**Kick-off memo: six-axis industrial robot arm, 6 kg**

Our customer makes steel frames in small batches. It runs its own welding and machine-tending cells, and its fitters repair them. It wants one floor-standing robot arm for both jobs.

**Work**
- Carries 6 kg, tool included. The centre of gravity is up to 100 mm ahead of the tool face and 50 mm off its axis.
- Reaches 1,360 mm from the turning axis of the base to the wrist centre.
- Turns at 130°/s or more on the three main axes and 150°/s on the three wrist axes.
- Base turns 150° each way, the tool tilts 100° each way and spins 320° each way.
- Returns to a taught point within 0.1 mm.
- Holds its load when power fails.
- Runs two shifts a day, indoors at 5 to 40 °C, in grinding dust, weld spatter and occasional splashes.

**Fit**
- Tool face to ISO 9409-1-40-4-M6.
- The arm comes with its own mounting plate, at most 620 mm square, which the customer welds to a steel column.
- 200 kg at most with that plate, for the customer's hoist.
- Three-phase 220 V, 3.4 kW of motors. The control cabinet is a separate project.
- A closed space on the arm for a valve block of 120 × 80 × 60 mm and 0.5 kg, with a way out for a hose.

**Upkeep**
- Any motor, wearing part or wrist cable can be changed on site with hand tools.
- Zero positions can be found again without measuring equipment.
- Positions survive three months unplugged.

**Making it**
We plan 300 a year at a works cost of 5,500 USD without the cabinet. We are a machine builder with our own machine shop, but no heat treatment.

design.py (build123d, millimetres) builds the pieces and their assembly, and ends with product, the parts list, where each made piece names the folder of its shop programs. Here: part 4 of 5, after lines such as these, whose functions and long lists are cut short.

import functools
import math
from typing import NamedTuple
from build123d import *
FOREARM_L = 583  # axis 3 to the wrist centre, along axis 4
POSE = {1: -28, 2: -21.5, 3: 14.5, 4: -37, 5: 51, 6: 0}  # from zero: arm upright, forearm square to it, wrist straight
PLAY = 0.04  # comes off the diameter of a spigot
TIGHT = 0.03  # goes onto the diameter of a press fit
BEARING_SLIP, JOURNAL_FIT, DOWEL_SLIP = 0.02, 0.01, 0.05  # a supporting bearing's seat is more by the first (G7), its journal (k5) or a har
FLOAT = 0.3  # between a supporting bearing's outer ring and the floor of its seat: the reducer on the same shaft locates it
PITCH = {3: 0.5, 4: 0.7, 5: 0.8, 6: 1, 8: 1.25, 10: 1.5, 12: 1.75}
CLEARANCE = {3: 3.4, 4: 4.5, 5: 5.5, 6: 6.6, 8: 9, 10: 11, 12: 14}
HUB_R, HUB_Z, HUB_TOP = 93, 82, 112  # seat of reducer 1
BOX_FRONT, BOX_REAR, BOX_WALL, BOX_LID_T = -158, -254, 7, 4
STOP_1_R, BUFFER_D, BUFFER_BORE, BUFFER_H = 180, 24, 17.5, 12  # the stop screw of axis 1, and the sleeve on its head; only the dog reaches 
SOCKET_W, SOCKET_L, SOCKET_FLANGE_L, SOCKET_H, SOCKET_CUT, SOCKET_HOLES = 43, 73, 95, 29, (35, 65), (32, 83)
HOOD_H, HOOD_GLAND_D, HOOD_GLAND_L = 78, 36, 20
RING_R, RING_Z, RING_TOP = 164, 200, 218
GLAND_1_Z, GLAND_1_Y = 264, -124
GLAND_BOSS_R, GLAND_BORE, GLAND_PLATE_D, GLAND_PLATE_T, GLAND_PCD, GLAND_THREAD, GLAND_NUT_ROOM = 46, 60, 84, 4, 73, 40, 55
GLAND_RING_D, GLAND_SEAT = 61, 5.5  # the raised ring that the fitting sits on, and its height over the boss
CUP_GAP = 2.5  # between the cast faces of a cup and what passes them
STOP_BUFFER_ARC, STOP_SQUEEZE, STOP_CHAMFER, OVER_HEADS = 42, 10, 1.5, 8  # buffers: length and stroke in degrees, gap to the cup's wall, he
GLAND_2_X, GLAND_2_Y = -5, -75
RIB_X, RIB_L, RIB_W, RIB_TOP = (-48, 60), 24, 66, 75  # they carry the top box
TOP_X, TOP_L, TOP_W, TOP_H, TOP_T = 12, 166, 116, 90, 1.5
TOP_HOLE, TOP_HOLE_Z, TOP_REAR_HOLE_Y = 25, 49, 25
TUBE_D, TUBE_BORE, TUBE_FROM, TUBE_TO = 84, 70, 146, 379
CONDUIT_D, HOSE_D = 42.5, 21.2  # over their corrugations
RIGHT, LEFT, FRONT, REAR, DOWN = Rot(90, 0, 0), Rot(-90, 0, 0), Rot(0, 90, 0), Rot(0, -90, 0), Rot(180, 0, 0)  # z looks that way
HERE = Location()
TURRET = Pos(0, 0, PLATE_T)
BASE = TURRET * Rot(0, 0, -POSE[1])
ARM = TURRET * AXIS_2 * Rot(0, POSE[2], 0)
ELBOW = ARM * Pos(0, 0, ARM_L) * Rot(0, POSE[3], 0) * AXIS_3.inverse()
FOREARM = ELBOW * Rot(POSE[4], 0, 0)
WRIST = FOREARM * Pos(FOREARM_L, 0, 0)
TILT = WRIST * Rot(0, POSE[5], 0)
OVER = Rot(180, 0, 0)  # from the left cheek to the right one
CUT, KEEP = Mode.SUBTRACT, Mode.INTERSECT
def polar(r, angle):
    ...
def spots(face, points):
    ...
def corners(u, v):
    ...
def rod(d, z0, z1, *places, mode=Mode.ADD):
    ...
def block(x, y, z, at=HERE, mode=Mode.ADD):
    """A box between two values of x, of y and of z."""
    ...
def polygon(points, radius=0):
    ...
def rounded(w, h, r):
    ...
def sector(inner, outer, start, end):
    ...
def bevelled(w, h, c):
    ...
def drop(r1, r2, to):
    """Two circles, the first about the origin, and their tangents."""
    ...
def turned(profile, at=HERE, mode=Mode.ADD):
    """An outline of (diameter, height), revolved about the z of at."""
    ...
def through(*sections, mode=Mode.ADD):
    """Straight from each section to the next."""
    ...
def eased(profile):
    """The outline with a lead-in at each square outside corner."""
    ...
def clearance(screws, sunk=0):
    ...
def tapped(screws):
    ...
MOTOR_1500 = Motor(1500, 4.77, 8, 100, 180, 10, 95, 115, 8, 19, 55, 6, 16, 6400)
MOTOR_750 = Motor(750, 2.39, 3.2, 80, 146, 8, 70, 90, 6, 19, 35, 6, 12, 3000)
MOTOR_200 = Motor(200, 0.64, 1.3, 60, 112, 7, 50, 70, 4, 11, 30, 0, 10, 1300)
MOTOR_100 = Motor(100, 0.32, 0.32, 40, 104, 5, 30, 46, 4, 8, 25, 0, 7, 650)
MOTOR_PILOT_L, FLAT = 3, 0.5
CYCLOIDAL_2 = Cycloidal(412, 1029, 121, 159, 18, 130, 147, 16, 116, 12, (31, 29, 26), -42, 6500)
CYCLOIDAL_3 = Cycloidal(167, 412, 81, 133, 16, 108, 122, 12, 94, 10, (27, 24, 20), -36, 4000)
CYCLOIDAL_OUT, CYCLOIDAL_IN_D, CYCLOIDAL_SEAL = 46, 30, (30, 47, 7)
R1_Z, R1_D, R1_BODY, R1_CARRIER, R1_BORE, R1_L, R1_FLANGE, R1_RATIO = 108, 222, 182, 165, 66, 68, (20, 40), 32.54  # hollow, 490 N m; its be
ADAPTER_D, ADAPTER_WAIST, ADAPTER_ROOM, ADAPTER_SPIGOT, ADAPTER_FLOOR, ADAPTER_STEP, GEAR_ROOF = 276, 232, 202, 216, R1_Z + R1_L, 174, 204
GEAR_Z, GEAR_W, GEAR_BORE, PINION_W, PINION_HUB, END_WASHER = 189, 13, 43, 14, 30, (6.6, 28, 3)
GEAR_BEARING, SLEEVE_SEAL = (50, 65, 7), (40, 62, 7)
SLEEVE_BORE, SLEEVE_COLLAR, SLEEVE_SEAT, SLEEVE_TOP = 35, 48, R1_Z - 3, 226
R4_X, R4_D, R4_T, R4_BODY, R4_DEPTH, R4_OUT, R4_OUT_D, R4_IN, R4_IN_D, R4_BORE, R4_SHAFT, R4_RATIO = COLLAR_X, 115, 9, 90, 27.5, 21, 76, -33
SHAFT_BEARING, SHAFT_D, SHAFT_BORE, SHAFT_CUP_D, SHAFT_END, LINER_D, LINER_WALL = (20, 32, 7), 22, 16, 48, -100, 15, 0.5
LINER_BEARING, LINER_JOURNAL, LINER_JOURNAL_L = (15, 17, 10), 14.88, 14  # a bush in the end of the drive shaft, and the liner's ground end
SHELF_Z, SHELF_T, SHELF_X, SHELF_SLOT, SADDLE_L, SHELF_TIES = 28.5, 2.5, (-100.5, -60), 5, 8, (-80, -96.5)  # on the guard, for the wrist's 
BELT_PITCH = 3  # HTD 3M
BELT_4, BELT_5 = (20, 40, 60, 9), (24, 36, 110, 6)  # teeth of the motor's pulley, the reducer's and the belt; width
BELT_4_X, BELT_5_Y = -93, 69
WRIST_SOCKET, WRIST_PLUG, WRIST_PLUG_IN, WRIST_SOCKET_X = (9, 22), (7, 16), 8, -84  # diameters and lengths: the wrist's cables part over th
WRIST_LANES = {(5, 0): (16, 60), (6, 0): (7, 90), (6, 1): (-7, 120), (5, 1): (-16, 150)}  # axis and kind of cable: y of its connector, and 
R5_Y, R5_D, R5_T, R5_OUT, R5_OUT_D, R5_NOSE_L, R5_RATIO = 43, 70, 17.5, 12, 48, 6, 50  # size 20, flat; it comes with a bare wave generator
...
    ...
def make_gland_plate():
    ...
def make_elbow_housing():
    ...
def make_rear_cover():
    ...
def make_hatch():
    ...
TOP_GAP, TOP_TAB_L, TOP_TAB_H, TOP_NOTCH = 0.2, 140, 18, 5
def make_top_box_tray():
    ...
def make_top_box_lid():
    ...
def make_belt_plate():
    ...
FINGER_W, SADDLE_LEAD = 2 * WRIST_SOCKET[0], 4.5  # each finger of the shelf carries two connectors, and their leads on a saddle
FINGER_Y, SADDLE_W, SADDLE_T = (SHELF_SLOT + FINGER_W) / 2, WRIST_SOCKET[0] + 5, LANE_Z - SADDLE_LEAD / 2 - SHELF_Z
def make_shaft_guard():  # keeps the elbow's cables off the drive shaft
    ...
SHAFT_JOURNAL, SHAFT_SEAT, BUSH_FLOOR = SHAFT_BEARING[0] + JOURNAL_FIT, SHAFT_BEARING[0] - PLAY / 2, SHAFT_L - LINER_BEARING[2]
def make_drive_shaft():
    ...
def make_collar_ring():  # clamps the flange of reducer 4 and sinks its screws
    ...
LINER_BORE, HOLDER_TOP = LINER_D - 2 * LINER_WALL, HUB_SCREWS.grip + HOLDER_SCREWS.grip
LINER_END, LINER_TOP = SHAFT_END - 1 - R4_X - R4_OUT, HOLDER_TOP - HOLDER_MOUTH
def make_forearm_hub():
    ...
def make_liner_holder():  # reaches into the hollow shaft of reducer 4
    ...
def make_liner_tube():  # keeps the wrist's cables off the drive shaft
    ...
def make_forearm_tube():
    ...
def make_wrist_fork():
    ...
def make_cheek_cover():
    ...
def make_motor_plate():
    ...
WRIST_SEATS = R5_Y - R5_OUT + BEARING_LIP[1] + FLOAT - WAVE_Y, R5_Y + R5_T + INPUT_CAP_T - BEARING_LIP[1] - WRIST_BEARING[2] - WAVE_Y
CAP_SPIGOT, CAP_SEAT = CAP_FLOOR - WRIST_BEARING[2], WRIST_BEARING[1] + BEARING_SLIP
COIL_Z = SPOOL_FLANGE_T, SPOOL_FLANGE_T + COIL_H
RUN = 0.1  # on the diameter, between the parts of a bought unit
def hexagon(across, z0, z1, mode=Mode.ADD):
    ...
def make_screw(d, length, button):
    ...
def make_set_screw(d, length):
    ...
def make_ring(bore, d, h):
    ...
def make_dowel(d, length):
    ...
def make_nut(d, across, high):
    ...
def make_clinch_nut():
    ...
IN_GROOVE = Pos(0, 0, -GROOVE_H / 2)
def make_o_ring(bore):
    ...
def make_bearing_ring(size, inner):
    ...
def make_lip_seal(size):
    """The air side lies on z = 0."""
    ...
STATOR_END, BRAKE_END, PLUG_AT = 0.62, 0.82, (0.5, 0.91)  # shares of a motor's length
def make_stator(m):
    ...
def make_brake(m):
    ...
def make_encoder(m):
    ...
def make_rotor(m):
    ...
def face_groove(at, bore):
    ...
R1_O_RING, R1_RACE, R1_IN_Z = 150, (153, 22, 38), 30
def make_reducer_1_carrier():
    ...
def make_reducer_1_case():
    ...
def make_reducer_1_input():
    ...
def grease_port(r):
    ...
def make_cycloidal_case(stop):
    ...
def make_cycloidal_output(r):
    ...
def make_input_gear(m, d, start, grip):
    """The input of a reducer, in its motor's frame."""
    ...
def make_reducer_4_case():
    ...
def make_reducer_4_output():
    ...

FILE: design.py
def make_reducer_4_input():
    with BuildPart() as p:
        turned(eased([(R4_BORE, R4_IN), (R4_IN_D - PLAY, R4_IN), (R4_IN_D - PLAY, -R4_DEPTH - RUN), (R4_SHAFT, -R4_DEPTH - RUN), (R4_SHAFT, R4_OUT + 1), (R4_BORE, R4_OUT + 1)]))
        rod(SHAFT_SCREWS.d, -SHAFT_SCREWS.grip - SHAFT_SCREWS.thread, 0, *SHAFT_SCREWS.on(AT_R4).seats, mode=CUT)
    return p.part


R5_O_RING, R6_O_RING, TOOL_O_RING, R5_RACE, R6_SEAMS = 51, 42, 24, (WAVE_Z[0], -3), (8, 14)


def make_reducer_5_case():
    d, nose, out, (low, high) = R5_D - PLAY, R5_WAY - PLAY, R5_OUT_D - PLAY + RUN, R5_RACE
    with BuildPart() as p:
        turned([(R5_OUT_D, -R5_T), (d, -R5_T), (d, -0.5), (d - 1, 0), (nose, 0), (nose, R5_NOSE_L - 0.5), (nose - 1, R5_NOSE_L), (out, R5_NOSE_L),
                (out, high + RUN / 2), (out + 6, high + RUN / 2), (out + 6, low - RUN / 2), (R5_OUT_D, low - RUN / 2)])
        face_groove(Pos(0, 0, -R5_T) * DOWN, R5_O_RING)
        clearance(R5_SCREWS.on(AT_R5))
    return p.part


def make_reducer_5_output():
    d, (low, high), floor = R5_OUT_D - PLAY, R5_RACE, R5_OUT - BEARING_LIP[1]
    with BuildPart() as p:
        turned(eased([(WAVE_D + RUN, low), (d + 6, low), (d + 6, high), (d, high), (d, R5_OUT), (BEARING_LIP[0], R5_OUT), (BEARING_LIP[0], floor),
                      (CAP_SEAT, floor), (CAP_SEAT, WAVE_Z[1] + 1), (WAVE_D + RUN, WAVE_Z[1] + 1)]))
        tapped(TILT_SCREWS.on(AT_R5))
    return p.part


def make_reducer_5_input():
    with BuildPart() as p:
        turned(eased([(WAVE_BORE, WAVE_Z[0]), (WAVE_D, WAVE_Z[0]), (WAVE_D, WAVE_Z[1]), (WAVE_BORE, WAVE_Z[1])]))
        tapped(WAVE_SCREWS.on(AT_R5))
    return p.part


def make_reducer_6_case():
    d, out, rim = R6_D - PLAY, R6_OUT_D - PLAY + RUN, R6_SCREWS.grip
    seams = [(d - less, z + step) for z in R6_SEAMS for less, step in ((0, -0.4), (0.8, 0), (0, 0.4))]  # between its three rings
    with BuildPart() as p:
        turned([(R6_PILOT + RUN, 0), (d - 1, 0), (d, 0.5), *seams, (d, rim), (out + 2, rim), (out + 2, R6_T), (out, R6_T),
                (out, 14 + RUN / 2), (out + 3, 14 + RUN / 2), (out + 3, 8 - RUN / 2), (R6_PILOT + RUN, 8 - RUN / 2)])
        face_groove(DOWN, R6_O_RING)
        clearance(R6_SCREWS.on(AT_R6))
    return p.part


def make_reducer_6_output():
    d = R6_OUT_D - PLAY
    with BuildPart() as p:
        turned(eased([(R6_PILOT + RUN, 8), (d + 3, 8), (d + 3, 14), (d, 14), (d, R6_OUT), (R6_PILOT, R6_OUT), (R6_PILOT, 14), (R6_PILOT + RUN, 14)]))
        face_groove(Pos(0, 0, R6_OUT), TOOL_O_RING)
        tapped(TOOL_SCREWS.on(AT_R6))
    return p.part


# ---------------------------------------------------------------- bought: belts and pulleys
BELT_BACK, BELT_LAND, BELT_TOOTH = 0.8, 0.38, ((1.05, 0), (0.85, 0.55), (0.35, 1.15))
PULLEY_GROOVE, PULLEY_FLANGE, PULLEY_SCREW, PULLEY_SCREW_L = (2.1, 1.28), 1.2, 4, 5


class Pulley(NamedTuple):
    """Its teeth are centred on z = 0 and its set screw stands along +x; the hub lies below if hub_l is negative."""
    belt: tuple
    large: bool
    bore: int
    hub: int
    hub_l: float

    @property
    def half(self):
        return self.belt[3] / 2 + 0.65 + PULLEY_FLANGE

    @property
    def screw(self):
        return Pos(self.bore / 2 - FLAT + PULLEY_SCREW_L, 0, math.copysign(self.half, self.hub_l) + self.hub_l / 2) * FRONT


PULLEY_4_MOTOR, PULLEY_4_SHAFT = Pulley(BELT_4, False, MOTOR_200.shaft, 20, -7.5), Pulley(BELT_4, True, SHAFT_BEARING[0], 30, -7.5)
PULLEY_5_MOTOR, PULLEY_5_INPUT = Pulley(BELT_5, False, MOTOR_100.shaft, 17, -6), Pulley(BELT_5, True, WRIST_BEARING[0], 19, 6)
AT_BELT_4 = Pos(BELT_4_X, 0, -centres(BELT_4)) * REAR
AT_BELT_5 = Pos(-centres(BELT_5), BELT_5_Y, 0) * LEFT
AT_PULLEYS_4 = AT_BELT_4 * Rot(0, 0, 180), AT_BELT_4 * Pos(centres(BELT_4), 0)
AT_PULLEYS_5 = AT_BELT_5 * Rot(0, 0, 180), AT_BELT_5 * Pos(centres(BELT_5), 0)


def on_belt(belt, s, h):
    """The point s along the loop from the top of the small pulley, and h outside the pitch line."""
    r1, r2 = (n * BELT_PITCH / (2 * math.pi) for n in belt[:2])
    c = centres(belt)
    a = math.asin((r1 - r2) / c)
    run, wrap = c * math.cos(a), r2 * (math.pi - 2 * a)
    if s < run:
        return (r1 + h) * math.sin(a) + s * math.cos(a), (r1 + h) * math.cos(a) - s * math.sin(a)
    if s < run + wrap:
        return c + (r2 + h) * math.sin(a + (s - run) / r2), (r2 + h) * math.cos(a + (s - run) / r2)
    s -= run + wrap
    if s < run:
        return c + (r2 + h) * math.sin(a) - s * math.cos(a), -(r2 + h) * math.cos(a) - s * math.sin(a)
    return (r1 + h) * math.sin(a - (s - run) / r1), -(r1 + h) * math.cos(a - (s - run) / r1)


def make_belt(belt):
    small, large, teeth, width = belt
    flanks = [(-u, depth) for u, depth in BELT_TOOTH] + list(BELT_TOOTH[::-1])
    inside = [on_belt(belt, (k + 0.5) * BELT_PITCH + u, -BELT_LAND - depth) for k in range(teeth) for u, depth in flanks]
    back = drop(*(n * BELT_PITCH / (2 * math.pi) + BELT_BACK for n in (small, large)), (centres(belt), 0))
    with BuildPart() as p:
        extrude(back - polygon(inside), width / 2, both=True)
    return p.part


def make_pulley(pulley):
    teeth, c = pulley.belt[pulley.large], centres(pulley.belt)
    r = teeth * BELT_PITCH / (2 * math.pi) - BELT_LAND
    x, y = on_belt(pulley.belt, (c // BELT_PITCH + 3.5 if pulley.large else pulley.belt[2] - 2.5) * BELT_PITCH, 0)
    with BuildPart() as p:
        with BuildSketch():
            Circle(r)
            with PolarLocations(r, teeth, math.degrees(math.atan2(y, x - c * pulley.large))):
                SlotOverall(2 * PULLEY_GROOVE[1], PULLEY_GROOVE[0], mode=CUT)
        extrude(amount=pulley.half, both=True)
        rod(2 * r + 4, pulley.half - PULLEY_FLANGE, pulley.half, HERE, DOWN)
        rod(pulley.hub, pulley.half, pulley.half + abs(pulley.hub_l), HERE if pulley.hub_l > 0 else DOWN)
        rod(pulley.bore + 0.02, -30, 30, mode=CUT)
        rod(PULLEY_SCREW, -PULLEY_SCREW_L - 2, 5, pulley.screw, mode=CUT)
    return p.part


# ---------------------------------------------------------------- bought: connectors, fittings and the cell
SOCKET_FLANGE_T, INSERT_L, LEVER_T, LEVER_PIVOT, LEVER_HOOK = 4, 14, 1, (14, 16), (19, 39)
HOOD_THREAD = (32, 8)
SOCKET_PLUG = (30, 58, 10)
CODING_D, CODING_PINS = 4, ([(10, 23), (-10, 23)], [(10, 23), (10, -23)])  # of the power and of the encoder connector: neither plug enters the other socket, either way round


def lever_pins(at, d=5, mode=Mode.ADD):
    rod(d, SOCKET_W / 2 - 1, SOCKET_W / 2 + 3.5, *[Pos(0, side * at[0], at[1]) * way for side in (1, -1) for way in (FRONT, REAR)], mode=mode)


def make_socket(pins):
    with BuildPart() as p:
        extrude(rounded(SOCKET_W, SOCKET_FLANGE_L, 4), SOCKET_FLANGE_T)
        extrude(rounded(SOCKET_W, SOCKET_L, 5), SOCKET_H)
        lever_pins(LEVER_PIVOT)
        extrude(rounded(SOCKET_CUT[0] - 1, SOCKET_CUT[1] - 1, 2), -INSERT_L)
        extrude(Pos(0, 0, SOCKET_H) * bevelled(SOCKET_PLUG[0] + 0.5, SOCKET_PLUG[1] + 0.5, 3), -SOCKET_PLUG[2] - 1, mode=CUT)
        rod(CODING_D, SOCKET_H - SOCKET_PLUG[2] - 1, SOCKET_H, *spots(HERE, pins))
        rod(CLEARANCE[4], -1, SOCKET_FLANGE_T + 1, *spots(HERE, corners(SOCKET_HOLES[0] / 2, SOCKET_HOLES[1] / 2)), mode=CUT)
    return p.part


def make_socket_levers():
    y, z = LEVER_PIVOT
    end = SOCKET_L / 2 + 0.1
    side = polygon([(y - 8, z - 6), (y + 6, z - 8), (end + LEVER_T, SOCKET_H - 2), (end + LEVER_T, SOCKET_H + 14), (y + 6, SOCKET_H + 18), (y - 3, SOCKET_H + 12)], 0.5)
    with BuildPart() as p:
        for way in (1, -1):
            extrude(Plane.YZ.offset(way * (SOCKET_W + LEVER_T) / 2) * side, LEVER_T / 2, both=True)
        block((-SOCKET_W / 2, SOCKET_W / 2), (end, end + LEVER_T), (SOCKET_H - 2, SOCKET_H + 13))
        mirror(about=Plane.XZ)
        lever_pins(LEVER_PIVOT, 5.1, CUT)
        lever_pins(LEVER_HOOK, 5.1, CUT)
    return p.part


def make_hood(pins):
    with BuildPart() as p:
        through(*[Pos(0, 0, SOCKET_H + z) * rounded(SOCKET_W - less, SOCKET_L - 2 * less, 5) for z, less in ((0, 0), (20, 0), (HOOD_H, 2))])
        chamfer(p.edges().group_by(Axis.Z)[-1], 2.5)
        extrude(Pos(0, 0, SOCKET_H) * bevelled(*SOCKET_PLUG[:2], 3), -SOCKET_PLUG[2])
        rod(CODING_D + 0.4, SOCKET_H - SOCKET_PLUG[2], SOCKET_H + 1, *spots(HERE, pins), mode=CUT)
        lever_pins(LEVER_HOOK)
        rod(HOOD_THREAD[0], SOCKET_H + 20, SOCKET_H + HOOD_H, mode=CUT)
    return p.part


def make_hood_gland():
    z = SOCKET_H + HOOD_H
    with BuildPart() as p:
        turned([(0, z - HOOD_THREAD[1]), (HOOD_THREAD[0], z - HOOD_THREAD[1]), (HOOD_THREAD[0], z), (HOOD_GLAND_D - 1, z), (HOOD_GLAND_D - 1, z + HOOD_GLAND_L - 4), (HOOD_GLAND_D - 6, z + HOOD_GLAND_L), (0, z + HOOD_GLAND_L)])
        hexagon(HOOD_GLAND_D, z, z + 5)
        rod(OUTSIDE_CABLE_D + 0.2, 0, z + HOOD_GLAND_L, mode=CUT)
    return p.part


def wrist_keys(axis, kind, play=0, mode=Mode.ADD):
    r = WRIST_PLUG[0] / 2
    for angle in (0, WRIST_LANES[axis, kind][1]):
        block((r - 0.6 - play, r + 0.3), (-0.5 - play, 0.5 + play), (-WRIST_PLUG_IN, 0), Rot(0, 0, angle), mode)


def make_wrist_socket(axis, kind):
    with BuildPart() as p:
        rod(WRIST_SOCKET[0], -WRIST_SOCKET[1], 0)
        rod(WRIST_PLUG[0] + RUN, -WRIST_PLUG_IN, 0, mode=CUT)
        wrist_keys(axis, kind)
    return p.part


def make_wrist_plug(axis, kind):
    d, length = WRIST_PLUG
    with BuildPart() as p:
        turned(eased([(0, -WRIST_PLUG_IN), (d, -WRIST_PLUG_IN), (d, length - WRIST_PLUG_IN), (0, length - WRIST_PLUG_IN)]))
        wrist_keys(axis, kind, RUN, CUT)
    return p.part


OUTSIDE_CABLE_D = 26
FITTING_40, FITTING_25 = (GLAND_THREAD, CONDUIT_D, 50, 28, 12), (TOP_HOLE, HOSE_D, 30, 16, 9)  # thread, conduit, across flats, length, thread's length
LOCK_NUT_40, LOCK_NUT_25, NUT_4 = (GLAND_THREAD, 46, 5), (TOP_HOLE, 30, 4), (4, 7, 3.2)
AT_HOSE = AT_TOP_BOX * Pos(TOP_L / 2, 0, TOP_HOLE_Z) * FRONT
AT_BLANK = AT_TOP_BOX * Pos(-TOP_L / 2, TOP_REAR_HOLE_Y, TOP_HOLE_Z) * REAR


def make_conduit_fitting(thread, conduit, across, length, shank):
    with BuildPart() as p:
        turned([(0, -shank), (thread, -shank), (thread, 0), (across - 1, 0), (across - 1, length - 3), (across - 4, length), (0, length)])
        hexagon(across, 0, 0.25 * length)
        rod(min(thread - 5, conduit - 4), -shank, length, mode=CUT)
        rod(conduit + 0.5, 0.3 * length, length, mode=CUT)
    return p.part


def make_blanking_plug():  # closes the top box until the customer fits a gland
    thread, _, across, _, shank = FITTING_25
    with BuildPart() as p:
        rod(thread, -shank, 0)
        hexagon(across, 0, 5)
    return p.part


TIE_W, TIE_T, TIE_HEAD = 4.8, 1.3, 8
TIE_TAIL, TIE_SKEW, TIE_RISE, TIE_HEAD_AT = 90, 48, 18, 35  # the conduit's ties keep their tails
AT_TIES = [AT_BRACKET * TONGUE * Pos(x, 0) * Rot(0, 0, turn) for x, turn in zip(TIES_AT, (0, 180))]
AT_HARNESS_TIE = AT_HARNESS * Pos(HARNESS_REACH, 0, HARNESS_TIE) * REAR
ON_CLAMP = Pos(CLAMP_REACH - CLAMP_T, 0, -CLAMP_TIE) * FRONT


def tie_loop(d, w, t, more):
    """Round a bundle of d that lies on a tongue of w by t."""
    r, centre, corner = d / 2 + more, Vector(0, t + d / 2), Vector(w / 2 + more, -more if d > w else t + more / 2)
    away = corner - centre
    touch = centre + Vector(polar(r, math.degrees(math.atan2(away.Y, away.X) + math.acos(r / away.length))))
    half = [(w / 2 + more, -more), *[(corner.X, corner.Y)] * (d <= w), (touch.X, touch.Y)]
    with BuildSketch() as flat:
        with BuildLine():
            Polyline(*[(-x, y) for x, y in half[::-1]], *half)
            ThreePointArc(touch, (0, centre.Y + r), (-touch.X, touch.Y))
        make_face()
    return flat.sketch


def make_cable_tie(d, w, t, head_at=70, tail=0):
    head = Pos(0, 0, t + d / 2) * Rot(-head_at, 0, 0) * Pos(0, 0, d / 2 + 3)
    with BuildPart() as p:
        extrude(Plane.YZ * (tie_loop(d, w, t, TIE_T) - tie_loop(d, w, t, 0)), TIE_W / 2, both=True)
        block((-TIE_HEAD / 2, TIE_HEAD / 2), (-TIE_HEAD / 2, TIE_HEAD / 2), (-2.6, 3), head)
        if tail:
            block((0, tail), (-TIE_T, TIE_T), (-TIE_T / 2, TIE_T / 2), Pos(head.position) * Rot(0, 0, 180 - TIE_SKEW) * Rot(0, -TIE_RISE, 0))
    return p.part


SMALL_TIE_W, SMALL_TIE_T, SMALL_TIE_HEAD = 2.5, 1, 4.5
AT_SOCKET_TIES, AT_LEAD_TIES = ([Pos(x, side * FINGER_Y, SHELF_Z) for side in (1, -1)] for x in SHELF_TIES)
AT_CHEEK_TIE = AT_COIL * AT_MOUTH * Pos(-MOUTH_TIE, SPOOL_WALL, sum(COIL_Z) / 2) * RIGHT
AT_TILT_TIE = AT_COIL * AT_SNAIL * Rot(0, 0, SNAIL_TIE - 90) * Pos(0, SNAIL_R - SPOOL_WALL - 0.1, sum(COIL_Z) / 2) * LEFT


def make_small_tie(d, w, t, head_up=True):  # round two leads of d that lie side by side on a tongue of w by t
    def loop(more):
        with BuildSketch() as flat:
            with Locations((0, (t + d) / 2)):
                Rectangle(w + 2 * more, t + d + 2 * more)
            fillet(flat.vertices().group_by(Axis.Y)[-1], d / 2 + more)
        return flat.sketch
    half = SMALL_TIE_HEAD / 2
    with BuildPart() as p:
        extrude(Plane.YZ * (loop(SMALL_TIE_T) - loop(0)), SMALL_TIE_W / 2, both=True)
        block((-half, half), (-half, half), (0.5, SMALL_TIE_HEAD), Pos(0, 0, t + d) if head_up else DOWN)
    return p.part


def make_end_bush(bore, rim):  # keeps the cables off a tube's edge; its barb bites in the bore
    with BuildPart() as p:
        turned([(bore - 1, -5), (bore - 0.4, -5), (bore + 0.4, -3), (bore, -3), (bore, 0), (rim, 0), (rim, 1.5), (bore + 1, 1.5), (bore - 1, 0.5)])
    return p.part


WIRES = {1: (7, 5.5), 2: (11, 5.5), 3: (7, 5.5), 4: (5, 4.5), 5: (5, 4.5), 6: (5, 4.5)}  # axis: diameters of its power and brake cable and of its encoder cable
WRIST_WIRES = {5: WIRES[5], 6: (COIL_D, COIL_D)}  # beyond the elbow; those of motor 6 are of a thin grade for constant flexing
# Their places in the bundle: in the base, in the conduit and in the forearm
IN_BASE = {1: ((-11, -1), (5.5, 9)), 2: ((0, -9), (10.5, 5.5)), 3: ((-3.5, 0), (0, 6)), 4: ((-9, -7.5), (5, 3)), 5: ((0.5, 12), (-6, 6)), 6: ((5, -2), (-11, 6))}
IN_CONDUIT = {3: (polar(11.5, 0), polar(11.5, 45)), 4: (polar(11.5, 180), polar(11.5, 315)), 5: (polar(3.6, 225), polar(3.6, 135)), 6: (polar(3.6, 315), polar(3.6, 45))}
IN_FOREARM = {5: (polar(3, 322), polar(3.25, 218)), 6: (polar(3.5, 55), polar(3.5, 133))}
AT_CABLE_INSERT, INSERT_SQUEEZE = AT_GLAND_2 * Pos(0, 0, GLAND_SEAT) * DOWN, 1


def make_cable_insert():  # grips the cables where they leave the conduit for the elbow
    with BuildPart() as p:
        rod(GLAND_THREAD - 5 + 2 * INSERT_SQUEEZE, 0, FITTING_40[4])
        rod(5, 0, FITTING_40[4], mode=CUT)
        for axis, places in IN_CONDUIT.items():
            for d, place in zip(WIRES[axis], places):
                rod(d, 0, FITTING_40[4], Pos(*place), mode=CUT)
    return p.part


def make_stop_buffer(stop):  # cut from sheet to the cup's curve
    (w, h), outer = stop.buffer, stop.outer + CUP_GAP - STOP_CHAMFER
    with BuildPart() as p:
        extrude(Pos(0, 0, stop.roof - h) * sector(outer - w, outer, 0, STOP_BUFFER_ARC), h)
    return p.part


def make_cell():
    with BuildPart() as p:
        rod(CELL_D, -CELL_L / 2, CELL_L / 2 - 1.5)
        rod(7, 0, CELL_L / 2)
    return p.part


def make_cell_clip():
    with BuildPart() as p:
        rod(CELL_D + 1.6, -6, 6)
        block((-CELL_D / 2 - 0.8, 0.8 - CELL_D / 2), (0, 26), (-6, 6))
        rod(CELL_D, -7, 7, mode=CUT)
        clearance(CLIP_SCREW.on(AT_CELL))
    return p.part


def make_earth_lug():
    with BuildPart() as p:
        rod(9.5, -EARTH_SCREW.grip, 0)
        block((0, 10), (-2, 2), (-EARTH_SCREW.grip, 0))
        rod(5, 8, 20, Pos(0, 0, 2.5 - EARTH_SCREW.grip) * FRONT)
        rod(5.3, -2, 1, mode=CUT)
    return p.part


# ---------------------------------------------------------------- the screws of each body
FLANGE = TILT * Rot(POSE[6], 0, 0)

FRAMES = {"base": BASE, "turret": TURRET, "upper arm": ARM, "elbow": ELBOW, "forearm": WRIST, "tilt": TILT, "flange": FLANGE,
          "centre gear": TURRET, "rotor 1": TURRET, "rotor 2": TURRET, "rotor 3": ELBOW, "shaft 4": ELBOW, "rotor 4": ELBOW, "input 5": WRIST, "rotor 5": WRIST, "rotor 6": TILT}
FROM_WRIST = Pos(-FOREARM_L, 0, 0)
ORANGE, BLACK = "#f2480f paint", "blackened steel"
SCREWS = {
    "Foot screw": ("base", FOOT_SCREWS, BLACK),
    "Blanking screw": ("base", FOOT_PLUGS, ORANGE),
    "Carrier screw": ("base", R1_BASE_SCREWS, BLACK),
    "Box screw": ("base", BOX_SIDE_SCREWS, ORANGE),
    "Connector plate screw": ("base", BOX_LID_SCREWS, ORANGE),
    "Socket screw": ("base", SOCKET_SCREWS, "zinc steel"),
    "Base stop screw": ("base", STOP_1_SCREW, ORANGE),
    "Earth screw": ("base", EARTH_SCREW, "zinc steel"),
    "Board screw": ("base", BOARD_SCREWS, "zinc steel"),
    "Clip screw": ("base", CLIP_SCREW, "zinc steel"),
    "Harness bracket screw": ("base", HARNESS_SCREWS, "zinc steel"),
    "Gear screw": ("centre gear", GEAR_SCREWS, BLACK),
    "Adapter screw": ("turret", R1_CASE_SCREWS, BLACK),
    "Turret screw": ("turret", TURRET_SCREWS, ORANGE),
    "Turret tie bracket screw": ("turret", CLAMP_1_SCREWS, BLACK),
    "Motor 1 screw": ("turret", M1_SCREWS, BLACK),
    "Turret cover screw": ("turret", COVER_SCREWS, ORANGE),
    "Turret gland screw": ("turret", GLAND_SCREWS.moved(AT_GLAND_1), ORANGE),
    "Reducer 2 screw": ("turret", R2_PLAIN_SCREWS, BLACK),
    "Shoulder stop screw": ("turret", STOP_2_SCREWS, BLACK),
    "Motor 2 screw": ("turret", M2_SCREWS, BLACK),
    "Shoulder cap screw": ("turret", CAP_2_SCREWS, ORANGE),
    "Draw screw 1": ("rotor 1", DRAW_1_SCREW, BLACK),
    "Draw screw 2": ("rotor 2", DRAW_2_SCREW, BLACK),
    "Shoulder screw": ("upper arm", ARM_2_SCREWS, ORANGE),
    "Elbow screw": ("upper arm", ARM_3_SCREWS, ORANGE),
    "Bracket screw": ("upper arm", BRACKET_SCREWS, ORANGE),
    "Reducer 3 screw": ("elbow", R3_PLAIN_SCREWS, BLACK),
    "Elbow stop screw": ("elbow", STOP_3_SCREWS, BLACK),
    "Motor 3 screw": ("elbow", M3_SCREWS, BLACK),
    "Elbow cap screw": ("elbow", CAP_3_SCREWS, ORANGE),
    "Elbow gland screw": ("elbow", GLAND_SCREWS.moved(AT_GLAND_2), ORANGE),
    "Reducer 4 screw": ("elbow", R4_SCREWS, BLACK),
    "Belt plate screw": ("elbow", BELT_PLATE_SCREWS, BLACK),
    "Motor 4 screw": ("elbow", M4_SCREWS, BLACK),
    "Shaft guard screw": ("elbow", GUARD_SCREWS, BLACK),
    "Rear cover screw": ("elbow", REAR_COVER_SCREWS, ORANGE),
    "Hatch screw": ("elbow", HATCH_SCREWS, BLACK),
    "Top box screw": ("elbow", TOP_BOX_SCREWS, BLACK),
    "Lid screw": ("elbow", TOP_LID_SCREWS, ORANGE),
    "Draw screw 3": ("rotor 3", DRAW_3_SCREW, BLACK),
    "Drive shaft screw": ("shaft 4", SHAFT_SCREWS, BLACK),
    "Hub screw": ("forearm", HUB_SCREWS.moved(FROM_WRIST), BLACK),
    "Liner holder screw": ("forearm", HOLDER_SCREWS.moved(FROM_WRIST), BLACK),
    "Tube screw": ("forearm", TUBE_REAR_SCREWS.moved(FROM_WRIST), ORANGE),
    "Fork screw": ("forearm", TUBE_FRONT_SCREWS.moved(FROM_WRIST), ORANGE),
    "Fork tie bracket screw": ("forearm", CLAMP_5_SCREWS, BLACK),
    "Reducer 5 screw": ("forearm", R5_SCREWS, BLACK),
    "Wave generator screw": ("input 5", WAVE_SCREWS, BLACK),
    "Motor plate screw": ("forearm", MOTOR_PLATE_SCREWS, BLACK),
    "Motor 5 screw": ("forearm", M5_SCREWS, BLACK),
    "Cheek screw": ("forearm", CHEEK_SCREWS.moved(HERE, OVER), ORANGE),
    "Short cheek screw": ("forearm", KINK_SCREWS.moved(HERE, OVER), ORANGE),
    "Tilt body screw": ("tilt", TILT_SCREWS, BLACK),
    "Trunnion screw": ("tilt", TRUNNION_SCREWS, BLACK),
    "Cable drum screw": ("tilt", SPOOL_SCREWS, BLACK),
    "Cable guide screw": ("forearm", GUIDE_SCREWS, BLACK),
    "Nose screw": ("tilt", NOSE_SCREWS, ORANGE),
    "Motor 6 screw": ("tilt", M6_SCREWS, BLACK),
    "Reducer 6 screw": ("tilt", R6_SCREWS, BLACK),
    "Tail screw": ("tilt", TAIL_SCREWS, ORANGE),
    "Draw screw 6": ("rotor 6", DRAW_6_SCREW, BLACK),
    "Flange screw": ("flange", TOOL_SCREWS, BLACK),
}
MOTORS = {1: (MOTOR_750, "turret", AT_M1), 2: (MOTOR_1500, "turret", AT_M2), 3: (MOTOR_750, "elbow", AT_M3),
          4: (MOTOR_200, "elbow", AT_M4), 5: (MOTOR_100, "forearm", AT_M5), 6: (MOTOR_100, "tilt", AT_M6)}
AT_INPUT_SEALS = [at * Pos(0, 0, r.motor_z + PILOT_DEPTH + SEAL_DEPTH - CYCLOIDAL_SEAL[2]) for at, r in ((AT_R2, CYCLOIDAL_2), (AT_R3, CYCLOIDAL_3))]
AT_GEAR_BEARING, AT_SHAFT_BEARING, AT_TILT_BEARING = Pos(0, 0, GEAR_SHOULDER), AT_BELT_PLATE * Pos(0, 0, FLOAT), Pos(0, -R5_Y, 0) * RIGHT
AT_WRIST_BEARINGS = [AT_WAVE * Pos(0, 0, z) for z in WRIST_SEATS]
AT_SLEEVE_ENDS = Pos(0, 0, HUB_Z) * DOWN, Pos(0, 0, SLEEVE_TOP)
AT_LID_NUTS = [at * Pos(0, 0, -2 * TOP_T - TOP_GAP) * DOWN for at in TOP_LID_SCREWS.seats]


def screwed(name):
    body, screws, _ = SCREWS[name]
    return [FRAMES[body] * at * make_screw(screws.d, screws.length, screws.button) for at in screws.seats]


# ---------------------------------------------------------------- words for the product
def point(at, *p):
    return [round(v, 3) for v in (at * Pos(*p)).position]


def way(at, *v):
    return [round(c, 6) for c in ((at * Pos(*(v or (0, 0, 1)))).position - at.position).normalized()]


def threads(screws, at=HERE):
    return [{"male": False, "d": screws.d, "pitch": PITCH[screws.d], "from": point(s, 0, 0, -screws.grip), "to": point(s, 0, 0, -screws.grip - screws.thread)} for s in screws.on(at).seats]


def copies(name, count=1):
    return [f"{name}-{k + 1}" for k in range(len(SCREWS[name][1].seats) if name in SCREWS else count)]


def one(*names):
    return [name if name[-2] == "-" or name[0] == "@" else f"{name}-1" for name in names]


def put(at, travel, *names):
    """They come down the z of at."""
    return {"put": one(*names), "from": way(at), "travel": travel}


def driven(name, travel=0, aside=None):
    """One step for the screws of each direction."""
    body, screws, _ = SCREWS[name]
    sides = {}
    for copy, at in zip(copies(name), screws.seats):
        sides.setdefault(tuple(round(c, 4) + 0 for c in way(FRAMES[body] * at)), []).append(copy)
    if aside:  # brought up beside a tube and then turned in
        return [{"put": [copy], "path": [[c * (screws.length + 2) for c in way(FRAMES[body] * at)], [c * 40 for c in way(FRAMES[body], 0, at.position.Y, at.position.Z)]]} for copy, at in zip(copies(name), screws.seats)]
    return [{"put": names, "from": list(side), "travel": travel or screws.length + 5} for side, names in sides.items()]


def group(name, first, *steps):
    return {"group": name, "steps": [{"put": one(*first)}, *steps]}


def motor_parts(axis):
    return [f"Motor {axis} {part}" for part in ("stator", "brake", "encoder", "rotor")]


def connector_parts(axis, kind):
    return [f"Axis {axis} {('power', 'encoder')[kind]} {part}" for part in ("socket", "plug")]


def reducer_parts(axis):
    return [f"Reducer {axis} {part}" for part in ("case", "output", "input")]


def hinge(name, on, moves, at, limits=None):
    return {"name": name, "type": "hinge", "on": on, "moves": moves, "at": point(at, 0, 0, 0), "axis": way(at), **({"range": limits} if limits else {})}


# ---------------------------------------------------------------- the harness
FITTING_END = GLAND_SEAT + FITTING_40[3]


def tied(body, tie, t, d, heading, before=4, after=4):
    """A straight length of the bundle, through a tie."""
    centre = (tie * Pos(0, 0, t + d / 2)).position
    return [(body, tuple(centre + Vector(heading) * s), heading) for s in (-before, after)]


def bent(body, start, heading, toward, r, angle):
    """An arc of radius r that leaves start along heading and turns toward one side."""
    ahead, side, steps = Vector(heading).normalized(), Vector(toward).normalized(), math.ceil(angle / 30)
    turns = [polar(1, angle * k / steps) for k in range(steps + 1)]
    return [(body, tuple(Vector(start) + ahead * r * s + side * r * (1 - c)), tuple(ahead * c + side * s)) for c, s in turns]


BASE_RUN = [*tied("base", AT_HARNESS_TIE, HARNESS_T, HARNESS_D, (1, 0, 0), 4, 9), ("base", (-130, 0, 82), (0.8, 0, -1)),
            ("base", (-103, 26, 36), (0.7, 0.65, -0.4)), ("base", (-50, 60, 22), (1, 0.2, 0)), ("base", (-5, 34, 38), (0.35, -0.85, 0.55)),  # slack, to draw out the connector plate
            ("base", (0, 0, HUB_Z - 4), (0, 0, 1)), ("turret", (0, 0, SLEEVE_TOP - 30), (0, 0, 1)), *tied("turret", AT_CLAMP_1 * ON_CLAMP, CLAMP_T, HARNESS_D, (0, 0, 1))]
TURRET_RUN = [("turret", (0, -35, 279), (0, -1, 0)), ("turret", (0, -105, GLAND_1_Z), (0, -1, 0))]
CONDUIT_RUN = [("turret", (0, GLAND_1_Y - FITTING_END + 18, GLAND_1_Z), (0, -1, 0)), ("turret", (7, -220, 249), (0.3, -1, -0.35)), ("turret", (105, -307, 231), (1, -0.25, 0.2)),
               ("turret", (183, -303, 274), (0.9, 0.4, 1)), ("upper arm", (39, -246, -25), (0, 0.45, 1)), ("upper arm", (9, -179, 85), (-0.22, 0.62, 1)),
               ("upper arm", (0, -130, 210), (0, 0.1, 1)), ("upper arm", (0, -130, 400), (0, -0.1, 1)), ("upper arm", point(AT_TIES[0], 0, 0, BRACKET_T + CONDUIT_D / 2), way(AT_TIES[0], -1, 0, 0)),
               ("elbow", (0, -207, -85), (-0.1, 0.05, 1)), ("elbow", (-6, -168, -16), (0, 0.8, 0.6)), ("elbow", (GLAND_2_X, GLAND_2_Y - FITTING_END + 18, 0), (0, 1, 0), (1, 0, 0))]
ELBOW_RUN = [("elbow", (GLAND_2_X, -65, 0), (0, 1, 0))]
OVER_GUARD = [("elbow", p, heading) for p, heading in (  # slack, to take the wrist's sockets out behind
    ((1, -38, 14), (0.5, 0.7, 0.7)), ((24, -26, 33), (1, 0.3, 0.5)), ((46, 0, 42), (0, 1, 0.1)), ((22, 23, 43), (-1, 0, 0)), ((-14, 9, 42), (-1, -0.45, -0.1)))]
WRIST_RUN = [("elbow", (SHAFT_END - 2, 0, 0), (1, 0, 0), (0, 1, 0)), ("forearm", (TUBE_FROM + 2 - FOREARM_L, 0, 0), (1, 0, 0)),
             *[(*p, (0, 1, 0)) for p in tied("forearm", AT_CLAMP_5 * ON_CLAMP, CLAMP_T, WRIST_BUNDLE_D, (1, 0, 0), 10)]]


def coiled(kind):
    """A cable of motor 6 as the wrist stands: through the guide's tie, round the drum and its snail, and down the trunnion."""
    z, r = sum(COIL_Z) / 2 + (kind - 0.5) * COIL_D, SNAIL_R + COIL_D / 2
    first, last, steps = 90 + MOUTH_SLOPE, 180 - POSE[5] - 360 * COIL_TURNS, 8 * COIL_TURNS
    run = [("forearm", AT_MOUTH * Pos(x, -COIL_D / 2, z) * FRONT) for x in (-MOUTH_TONGUE, 0)]
    for k in range(steps + 1):
        body, turn = ("forearm", 0) if k < steps / 2 else ("tilt", POSE[5])
        run.append((body, Rot(0, 0, turn + first + (last - first) * k / steps) * Pos(COIL_OUTER_R + (SPOOL_R + COIL_D / 2 - COIL_OUTER_R) * k / steps, 0, z) * RIGHT))
    run += [("tilt", AT_SNAIL * Rot(0, 0, 180 + (SNAIL_END - 180) * k / 5) * Pos(r, 0, z) * RIGHT) for k in range(1, 6)]
    run = [(body, point(AT_COIL * at, 0, 0, 0), way(AT_COIL * at)) for body, at in run]
    down = bent(*run.pop(), (0, 1, 0), r + kind * COIL_D, 90)
    x, _, z = down[-1][1]
    return run + down + bent("tilt", (x, -(MOTOR_100.side + MOTOR_100.plug) / 2 - r, z), (0, 1, 0), (-1, 0, -0.3 * kind), r, 90)


BRANCHES = {  # from the bundle to each plug
    1: ([], [("turret", (-14, -8, 300), (0, 0, 1))]),
    2: ([("turret", (40, 14, 320), (0.6, 0.3, 1))], [("turret", (60, 30, 300), (1, 0.6, 0.6)), ("turret", (97, 60, 358), (0.25, 0.7, 1))]),
    3: ([("elbow", (18, -42, -2), (1, 0.7, -0.3)), ("elbow", (46, -30, -18), (1, 0.4, -1)), ("elbow", (62, -13, -58), (0, 0.3, -1))],
        [("elbow", (12, -45, -12), (1, 0.8, -0.5)), ("elbow", (42, -39, -26), (1, 0.2, -0.8)), ("elbow", (64, -26, -58), (0, 0.3, -1)), ("elbow", (58, 27, -116), (-0.1, 1, -0.6))]),
    4: ([("elbow", (-8, -43, -12), (0.8, 0.6, -0.7)), ("elbow", (32, -39, -35), (1, 0.15, -0.6)), ("elbow", (53, -28, -68), (0, 0.1, -1)), ("elbow", (27, -27, -96), (-1, 0, 0)),
         *bent("elbow", (-36, -27, -96), (-1, 0, 0), (0, 27, 17), 16, 180)],
        [("elbow", (26, -34, 6), (1, 0.5, -0.3)), ("elbow", (50, -20, -28), (0.1, 0.1, -1)), ("elbow", (51, -18, -70), (0, 0, -1)), ("elbow", (25, -17, -97), (-1, 0, 0)),
         *bent("elbow", (-26, -16, -98), (-1, 0, 0), (0, 1, 0.1), 16.5, 180)]),
    5: ([], [("forearm", (-168, -24, -1), (0.1, -1, 0))]),
    6: ([("forearm", (-156, -30, 11), (0.3, -1, 0.1)), ("forearm", (-128, -60.5, 11), (1, -0.05, 0)), *coiled(0)],
        [("forearm", (-161, -32, 11), (0.3, -1, 0.1)), ("forearm", (-130, -64.7, 11), (1, -0.05, 0)), *coiled(1), ("tilt", (-16, -23.5, -9), (-1, 0, 0))])}
PLUG_ENTRY = {1: ((0, 0, 1), (0, 0, 1)), 2: ((0, 1, 0), (0, 0, 1)), 3: ((0, 1, 0), (0, 0, 1)), 4: ((0, 0, 1), (0, 0, 1)), 5: ((-1, 0, 0), (-1, 0, 0)), 6: ((0, 0, 1), (0, 0, 1))}


def laid(*parts):
    """The points of one cable; each part is a run and the cable's place in the bundle there. A fourth entry of a point says which way the bundle is turned."""
    out, side = [], Vector(0, 1, 0)
    for run, offset in parts:
        for body, p, heading, *turned_to in run:
            ahead, side = Vector(way(FRAMES[body], *heading)), Vector(way(FRAMES[body], *turned_to[0])) if turned_to else side
            side = (side - ahead * side.dot(ahead)).normalized() if any(offset) else side
            out.append([body, [round(c, 1) for c in (FRAMES[body] * Pos(*p)).position + side * offset[0] + ahead.cross(side) * offset[1]], list(ahead)])
    return out


def lead(d, finish, *run):
    return {"d": d, "finish": finish, "through": laid((run, (0, 0)))}


def motor_cables(axis, kind):
    """From the socket of its kind (0: power and brakes, 1: encoders) to its motor; those of the wrist in two lengths."""
    m, body, at = MOTORS[axis]
    entry = Vector(PLUG_ENTRY[axis][kind])
    plug = Vector((m.side + m.plug) / 2, 0, PLUG_AT[kind] * m.length) - entry * (m.plug / 2 if entry.X else 0.7 * m.plug)
    first = ["base", point(BASE * AT_SOCKETS[kind], 0, 9 * (axis - 3.5), -INSERT_L), way(BASE, 1, 0, 0)]
    last = [body, point(FRAMES[body] * at, *plug), way(FRAMES[body] * at, *entry)]
    trunk, branch = [(BASE_RUN, IN_BASE[axis][kind])], (BRANCHES[axis][kind], (0, 0))
    if axis in IN_CONDUIT:
        trunk.append((TURRET_RUN + CONDUIT_RUN + ELBOW_RUN, IN_CONDUIT[axis][kind]))
    if axis in IN_FOREARM:
        (y, z), at = IN_FOREARM[axis][kind], AT_WRIST_SOCKETS[axis, kind]
        lane, outward = at.position.Y, way(at)
        socket = ("elbow", point(at, 0, 0, -WRIST_SOCKET[1]), outward)
        across = Vector(0, y - lane, z - LANE_Z)
        turn = [("elbow", point(at, 0, 0, WRIST_PLUG[1] - WRIST_PLUG_IN), outward), *bent("elbow", (SHAFT_END - 2, lane, LANE_Z), outward, across, across.length / 2, 150)]
        lengths = [first, *laid(*trunk, (OVER_GUARD, IN_CONDUIT[axis][kind]), ([socket], (0, 0)))], [*laid((turn, (0, 0)), (WRIST_RUN, (y, z)), branch), last]
    else:
        lengths = [[first, *laid(*trunk, branch), last]]
    return [{"d": wires[axis][kind], "finish": ("orange rubber", "green rubber")[kind], "through": points} for wires, points in zip((WIRES, WRIST_WIRES), lengths)]


HOSE_RUN = [("elbow", p, heading) for p, heading in (
    ((TOP_X + TOP_L / 2 + 6, 0, RIB_TOP + TOP_HOLE_Z), (1, 0, 0)), ((168, -12, 105), (1, -0.6, -0.8)), ((178, -62, 55), (-0.3, -1, -1)), ((118, -122, -4), (-1, -0.5, -0.65)),
    ((-24, -168, -70), (-1, -0.3, -0.5)), ((-168, -205, -152), (-1, -0.17, -0.55)), ((-333, -225, -228), (-1, -0.06, -0.3)), ((-447, -230, -245), (-1, 0, -0.1)))]
HOOD_END, BOARD_TOP = BOX_REAR - BOX_LID_T - SOCKET_H - HOOD_H, BOX_REAR - BOX_LID_T + STANDOFF_L + BOARD_T + 6

if __name__ == "__main__":
    gland_plate, cheek_cover = make_gland_plate(), make_cheek_cover()
    stops = TURRET * AT_R2 * STOP_2.seat, ELBOW * AT_R3 * STOP_3.seat
    output_dowels = [ARM * at * OUTPUT_DOWELS[r][0] for at, r, _, _ in ARM_ENDS]
    glands = TURRET * AT_GLAND_1, ELBOW * AT_GLAND_2
    tie_bracket, clamps = make_tie_bracket(), (TURRET * AT_CLAMP_1, WRIST * AT_CLAMP_5)
    assembly = Compound(children=[
        BASE * make_mounting_plate(),  # Mounting plate-1
        *[BASE * at * Pos(0, 0, -DOWEL_8[1] / 2) * make_dowel(*DOWEL_8) for at in FOOT_DOWELS],  # Foot dowel
        BASE * make_base(),  # Base-1
        BASE * DRAIN_PLUG.seats[0] * make_set_screw(*DRAIN_PLUG[:2]),  # Drain plug-1

        *[BASE * at * make_ring(*WASHER_12) for at in FOOT_HOLES],  # Foot washer
        BASE * make_cable_sleeve(),  # Cable sleeve-1
        *[BASE * at * make_end_bush(SLEEVE_BORE, SLEEVE_SEAL[0] - 1) for at in AT_SLEEVE_ENDS],  # Sleeve bush
        BASE * make_connector_box(),  # Connector box-1
        BASE * AT_BOX_LID * make_connector_plate(),  # Connector plate-1
        BASE * AT_SOCKETS[0] * make_socket(CODING_PINS[0]),  # Power socket-1
        BASE * AT_SOCKETS[0] * make_socket_levers(),  # Power socket levers-1
        BASE * AT_SOCKETS[0] * make_hood(CODING_PINS[0]),  # Power plug hood-1
        BASE * AT_SOCKETS[0] * make_hood_gland(),  # Power plug gland-1
        BASE * AT_SOCKETS[1] * make_socket(CODING_PINS[1]),  # Encoder socket-1
        BASE * AT_SOCKETS[1] * make_socket_levers(),  # Encoder socket levers-1
        BASE * AT_SOCKETS[1] * make_hood(CODING_PINS[1]),  # Encoder plug hood-1
        BASE * AT_SOCKETS[1] * make_hood_gland(),  # Encoder plug gland-1
        *[BASE * AT_BOX_LID * at * make_ring(3, CLINCH_HOLE, STANDOFF_L) for at in STANDOFFS],  # Standoff
        BASE * AT_HARNESS * make_harness_bracket(),  # Harness bracket-1
        BASE * AT_HARNESS_TIE * make_cable_tie(HARNESS_D, HARNESS_W, HARNESS_T),  # Base tie-1
        *[at * tie_bracket for at in clamps],  # Tie bracket
        clamps[0] * ON_CLAMP * make_cable_tie(HARNESS_D, CLAMP_W, CLAMP_T),  # Turret tie-1
        clamps[1] * ON_CLAMP * make_cable_tie(WRIST_BUNDLE_D, CLAMP_W, CLAMP_T, 50),  # Wrist tie-1
        BASE * AT_BOARD * make_battery_board(),  # Battery board-1
        BASE * AT_CELL * DOWN * make_cell(),  # Encoder cell-1
        BASE * AT_CELL * make_cell_clip(),  # Cell clip-1
        BASE * EARTH_SCREW.seats[0] * make_earth_lug(),  # Earth lug-1
        BASE * STOP_1_SCREW.seats[0] * make_ring(BUFFER_BORE, BUFFER_D, BUFFER_H),  # Stop buffer-1
        stops[0] * make_shoulder_stop(),  # Shoulder stop-1
        stops[1] * make_elbow_stop(),  # Elbow stop-1
        *[frame * at * Pos(0, 0, -STOP_DOWEL_IN) * make_dowel(DOWEL_6[0] + JOURNAL_FIT, DOWEL_6[1]) for frame, stop in ((TURRET * AT_R2, STOP_2), (ELBOW * AT_R3, STOP_3)) for at in stop.dowels],  # Stop dowel
        *[ARM * AT_OUT_2 * Rot(0, 0, a) * make_stop_buffer(STOP_2) for a in STOP_2.buffers],  # Shoulder buffer
        *[ARM * AT_OUT_3 * Rot(0, 0, a) * make_stop_buffer(STOP_3) for a in STOP_3.buffers],  # Elbow buffer
        BASE * AT_R1 * DOWN * IN_GROOVE * make_o_ring(R1_O_RING),  # Carrier O-ring-1
        BASE * AT_R1 * make_reducer_1_carrier(),  # Reducer 1 output-1
        TURRET * AT_R1 * make_reducer_1_case(),  # Reducer 1 case-1
        TURRET * AT_R1 * make_reducer_1_input(),  # Reducer 1 input-1
        TURRET * Pos(0, 0, ADAPTER_Z) * DOWN * IN_GROOVE * make_o_ring(R1_BODY),  # Case O-ring-1
        TURRET * make_adapter_ring(),  # Adapter ring-1
        TURRET * TURRET_DOWEL * Pos(0, 0, -DOWEL_10[1] / 2) * make_dowel(*DOWEL_10),  # Turret dowel-1
        TURRET * Pos(0, 0, RING_Z) * DOWN * IN_GROOVE * make_o_ring(ADAPTER_SPIGOT),  # Turret O-ring-1
        TURRET * make_centre_gear(),  # Centre gear-1
        TURRET * AT_GEAR_BEARING * make_bearing_ring(GEAR_BEARING, True),  # Gear bearing inner ring-1
        TURRET * AT_GEAR_BEARING * make_bearing_ring(GEAR_BEARING, False),  # Gear bearing outer ring-1
        TURRET * Pos(0, 0, SEAL_Z + SLEEVE_SEAL[2]) * DOWN * make_lip_seal(SLEEVE_SEAL),  # Sleeve seal-1
        TURRET * make_turret(),  # Turret-1
        TURRET * AT_M1 * IN_GROOVE * make_o_ring(MOTOR_750.pilot),  # Motor O-ring-1
        TURRET * AT_M1 * make_stator(MOTOR_750),  # Motor 1 stator-1
        TURRET * AT_M1 * make_brake(MOTOR_750),  # Motor 1 brake-1
        TURRET * AT_M1 * make_encoder(MOTOR_750),  # Motor 1 encoder-1
        TURRET * AT_M1 * make_rotor(MOTOR_750),  # Motor 1 rotor-1
        TURRET * AT_PINION * make_pinion(),  # Pinion-1
        TURRET * AT_PINION * PINION_SET_SCREW.seats[0] * make_set_screw(*PINION_SET_SCREW[:2]),  # Pinion set screw-1
        TURRET * DRAW_1_SCREW.seats[0] * DOWN * make_ring(*END_WASHER),  # Pinion washer-1
        TURRET * make_turret_cover(),  # Turret cover-1
        TURRET * make_cover_sealant(),  # Cover sealant-1
        *[at * gland_plate for at in glands],  # Gland plate
        *[at * Pos(0, 0, GLAND_SEAT) * make_conduit_fitting(*FITTING_40) for at in glands],  # Conduit fitting
        *[at * DOWN * make_nut(*LOCK_NUT_40) for at in glands],  # Conduit nut
        ELBOW * AT_CABLE_INSERT * make_cable_insert(),  # Cable insert-1
        *[frame * vent.seats[0] * make_set_screw(*vent[:2]) for frame, vent in ((TURRET, VENT_2), (ELBOW, VENT_3))],  # Vent plug
        TURRET * GEAR_ROOM_PLUG.seats[0] * make_set_screw(*GEAR_ROOM_PLUG[:2]),  # Gear room plug-1
        *[frame * at * make_lip_seal(CYCLOIDAL_SEAL) for frame, at in zip((TURRET, ELBOW), AT_INPUT_SEALS)],  # Input seal
        TURRET * AT_R2 * IN_GROOVE * make_o_ring(CYCLOIDAL_2.pilot),  # Reducer 2 O-ring-1
        TURRET * AT_R2 * make_cycloidal_case(STOP_2),  # Reducer 2 case-1
        ARM * AT_OUT_2 * make_cycloidal_output(CYCLOIDAL_2),  # Reducer 2 output-1
        TURRET * AT_M2 * make_input_gear(MOTOR_1500, CYCLOIDAL_IN_D, -PILOT_DEPTH, DRAW_GRIP),  # Reducer 2 input-1
        TURRET * AT_M2 * make_stator(MOTOR_1500),  # Motor 2 stator-1
        TURRET * AT_M2 * make_brake(MOTOR_1500),  # Motor 2 brake-1
        TURRET * AT_M2 * make_encoder(MOTOR_1500),  # Motor 2 encoder-1
        TURRET * AT_M2 * make_rotor(MOTOR_1500),  # Motor 2 rotor-1
        TURRET * AT_CAP_2 * make_shoulder_cap(),  # Shoulder cap-1
        *[ARM * at * Pos(0, 0, CYCLOIDAL_OUT) * IN_GROOVE * make_o_ring(OUTPUT_O_RING) for at, _, _, _ in ARM_ENDS],  # Output O-ring
        *[ARM * at * grease_port(r) * IN_GROOVE * make_o_ring(PORT_O_RING) for at, r, _, _ in ARM_ENDS],  # Port O-ring
        *[ARM * at * make_ring(*WASHER_12) for at in SHOULDER_WASHERS],  # Shoulder washer
        *[ARM * at * make_ring(*WASHER_10) for at in ELBOW_WASHERS],  # Elbow washer
        output_dowels[0] * Pos(0, 0, -DOWEL_12[1] / 2) * make_dowel(*DOWEL_12),  # Shoulder dowel-1
        output_dowels[1] * Pos(0, 0, -DOWEL_10[1] / 2) * make_dowel(*DOWEL_10),  # Elbow dowel-1
        ARM * make_upper_arm(),  # Upper arm-1
        *[ARM * at * make_set_screw(*GREASE_PLUGS[:2]) for at in GREASE_PLUGS.seats],  # Grease plug
        ARM * AT_BRACKET * make_conduit_bracket(),  # Conduit bracket-1
        *[ARM * at * make_cable_tie(CONDUIT_D, BRACKET_W, BRACKET_T, TIE_HEAD_AT, TIE_TAIL) for at in AT_TIES],  # Cable tie
        ARM * AT_OUT_3 * make_cycloidal_output(CYCLOIDAL_3),  # Reducer 3 output-1
        ELBOW * AT_R3 * make_cycloidal_case(STOP_3),  # Reducer 3 case-1
        ELBOW * AT_M3 * make_input_gear(MOTOR_750, CYCLOIDAL_IN_D, -PILOT_DEPTH, DRAW_GRIP),  # Reducer 3 input-1
        ELBOW * AT_R3 * IN_GROOVE * make_o_ring(CYCLOIDAL_3.pilot),  # Reducer 3 O-ring-1
        ELBOW * make_elbow_housing(),  # Elbow housing-1
        ELBOW * AT_M3 * make_stator(MOTOR_750),  # Motor 3 stator-1
        ELBOW * AT_M3 * make_brake(MOTOR_750),  # Motor 3 brake-1
        ELBOW * AT_M3 * make_encoder(MOTOR_750),  # Motor 3 encoder-1
        ELBOW * AT_M3 * make_rotor(MOTOR_750),  # Motor 3 rotor-1
        ELBOW * AT_CAP_3 * make_elbow_cap(),  # Elbow cap-1
        ELBOW * AT_R4 * make_reducer_4_case(),  # Reducer 4 case-1
        FOREARM * AT_R4 * make_reducer_4_output(),  # Reducer 4 output-1
        ELBOW * AT_R4 * make_reducer_4_input(),  # Reducer 4 input-1
        ELBOW * AT_SHAFT * make_drive_shaft(),  # Drive shaft-1
        ELBOW * AT_SHAFT * Pos(0, 0, BUSH_FLOOR) * make_ring(LINER_BEARING[0] + 0.02, LINER_BEARING[1] + TIGHT, LINER_BEARING[2]),  # Liner bearing-1
        ELBOW * AT_SHAFT_BEARING * make_bearing_ring(SHAFT_BEARING, True),  # Shaft bearing inner ring-1
        ELBOW * AT_SHAFT_BEARING * make_bearing_ring(SHAFT_BEARING, False),  # Shaft bearing outer ring-1
        ELBOW * AT_BELT_PLATE * make_belt_plate(),  # Belt plate-1
        *[ELBOW * at * Pos(0, 0, -DOWEL_4[1] / 2) * make_dowel(*DOWEL_4) for at in BELT_PLATE_DOWELS],  # Belt plate dowel
        ELBOW * AT_M4 * make_stator(MOTOR_200),  # Motor 4 stator-1
        ELBOW * AT_M4 * make_brake(MOTOR_200),  # Motor 4 brake-1
        ELBOW * AT_M4 * make_encoder(MOTOR_200),  # Motor 4 encoder-1
        ELBOW * AT_M4 * make_rotor(MOTOR_200),  # Motor 4 rotor-1
        *[ELBOW * at * make_nut(*NUT_4) for at in M4_NUTS],  # Motor 4 nut
        ELBOW * make_shaft_guard(),  # Shaft guard-1
        ELBOW * AT_WRIST_SOCKETS[5, 0] * make_wrist_socket(5, 0),  # Axis 5 power socket-1
        ELBOW * AT_WRIST_SOCKETS[5, 0] * make_wrist_plug(5, 0),  # Axis 5 power plug-1
        ELBOW * AT_WRIST_SOCKETS[5, 1] * make_wrist_socket(5, 1),  # Axis 5 encoder socket-1
        ELBOW * AT_WRIST_SOCKETS[5, 1] * make_wrist_plug(5, 1),  # Axis 5 encoder plug-1
        ELBOW * AT_WRIST_SOCKETS[6, 0] * make_wrist_socket(6, 0),  # Axis 6 power socket-1
        ELBOW * AT_WRIST_SOCKETS[6, 0] * make_wrist_plug(6, 0),  # Axis 6 power plug-1
        ELBOW * AT_WRIST_SOCKETS[6, 1] * make_wrist_socket(6, 1),  # Axis 6 encoder socket-1
        ELBOW * AT_WRIST_SOCKETS[6, 1] * make_wrist_plug(6, 1),  # Axis 6 encoder plug-1
        *[ELBOW * at * make_small_tie(WRIST_SOCKET[0], FINGER_W, SHELF_T) for at in AT_SOCKET_TIES],  # Socket tie
        *[ELBOW * at * make_small_tie(SADDLE_LEAD, SADDLE_W, SADDLE_T) for at in AT_LEAD_TIES],  # Lead tie
        ELBOW * AT_PULLEYS_4[0] * make_pulley(PULLEY_4_MOTOR),  # Motor 4 pulley-1
        ELBOW * AT_PULLEYS_4[1] * make_pulley(PULLEY_4_SHAFT),  # Shaft pulley-1
        ELBOW * AT_BELT_4 * make_belt(BELT_4),  # Belt 4-1
        ELBOW * ELBOW_REAR * make_rear_cover(),  # Rear cover-1
        ELBOW * AT_HATCH * make_hatch(),  # Hatch-1
        ELBOW * AT_TOP_BOX * make_top_box_tray(),  # Top box tray-1
        ELBOW * AT_TOP_BOX * make_top_box_lid(),  # Top box lid-1
        *[ELBOW * at * make_clinch_nut() for at in AT_LID_NUTS],  # Lid nut
        ELBOW * AT_HOSE * make_conduit_fitting(*FITTING_25),  # Hose fitting-1
        ELBOW * AT_BLANK * make_blanking_plug(),  # Blanking plug-1
        *[ELBOW * at * Pos(0, 0, -TOP_T) * DOWN * make_nut(*LOCK_NUT_25) for at in (AT_HOSE, AT_BLANK)],  # Hose nut
        ELBOW * AT_COLLAR * make_collar_ring(),  # Collar ring-1
        FOREARM * AT_HUB * make_forearm_hub(),  # Forearm hub-1
        FOREARM * AT_HUB * make_liner_tube(),  # Liner tube-1
        FOREARM * AT_HUB * make_liner_holder(),  # Liner holder-1
        *[FOREARM * AT_HUB * at * make_end_bush(LINER_BORE, LINER_D + 2) for at in (Pos(0, 0, LINER_END) * DOWN, Pos(0, 0, HOLDER_TOP))],  # Liner bush
        FOREARM * AT_TUBE * make_forearm_tube(),  # Forearm tube-1
        *[FOREARM * at * Pos(0, 0, -DOWEL_4[1] / 2) * make_dowel(*DOWEL_4) for at in TUBE_DOWELS],  # Tube dowel
        WRIST * make_wrist_fork(),  # Wrist fork-1
        WRIST * MASTER_PLUG.seats[0] * make_set_screw(*MASTER_PLUG[:2]),  # Zero hole plug-1
        *[WRIST * side * AT_CHEEK * cheek_cover for side in (HERE, OVER)],  # Cheek cover
        WRIST * AT_MOTOR_PLATE * make_motor_plate(),  # Motor plate-1
        WRIST * AT_M5 * make_stator(MOTOR_100),  # Motor 5 stator-1
        WRIST * AT_M5 * make_brake(MOTOR_100),  # Motor 5 brake-1
        WRIST * AT_M5 * make_encoder(MOTOR_100),  # Motor 5 encoder-1
        WRIST * AT_M5 * make_rotor(MOTOR_100),  # Motor 5 rotor-1
        WRIST * AT_PULLEYS_5[0] * make_pulley(PULLEY_5_MOTOR),  # Motor 5 pulley-1
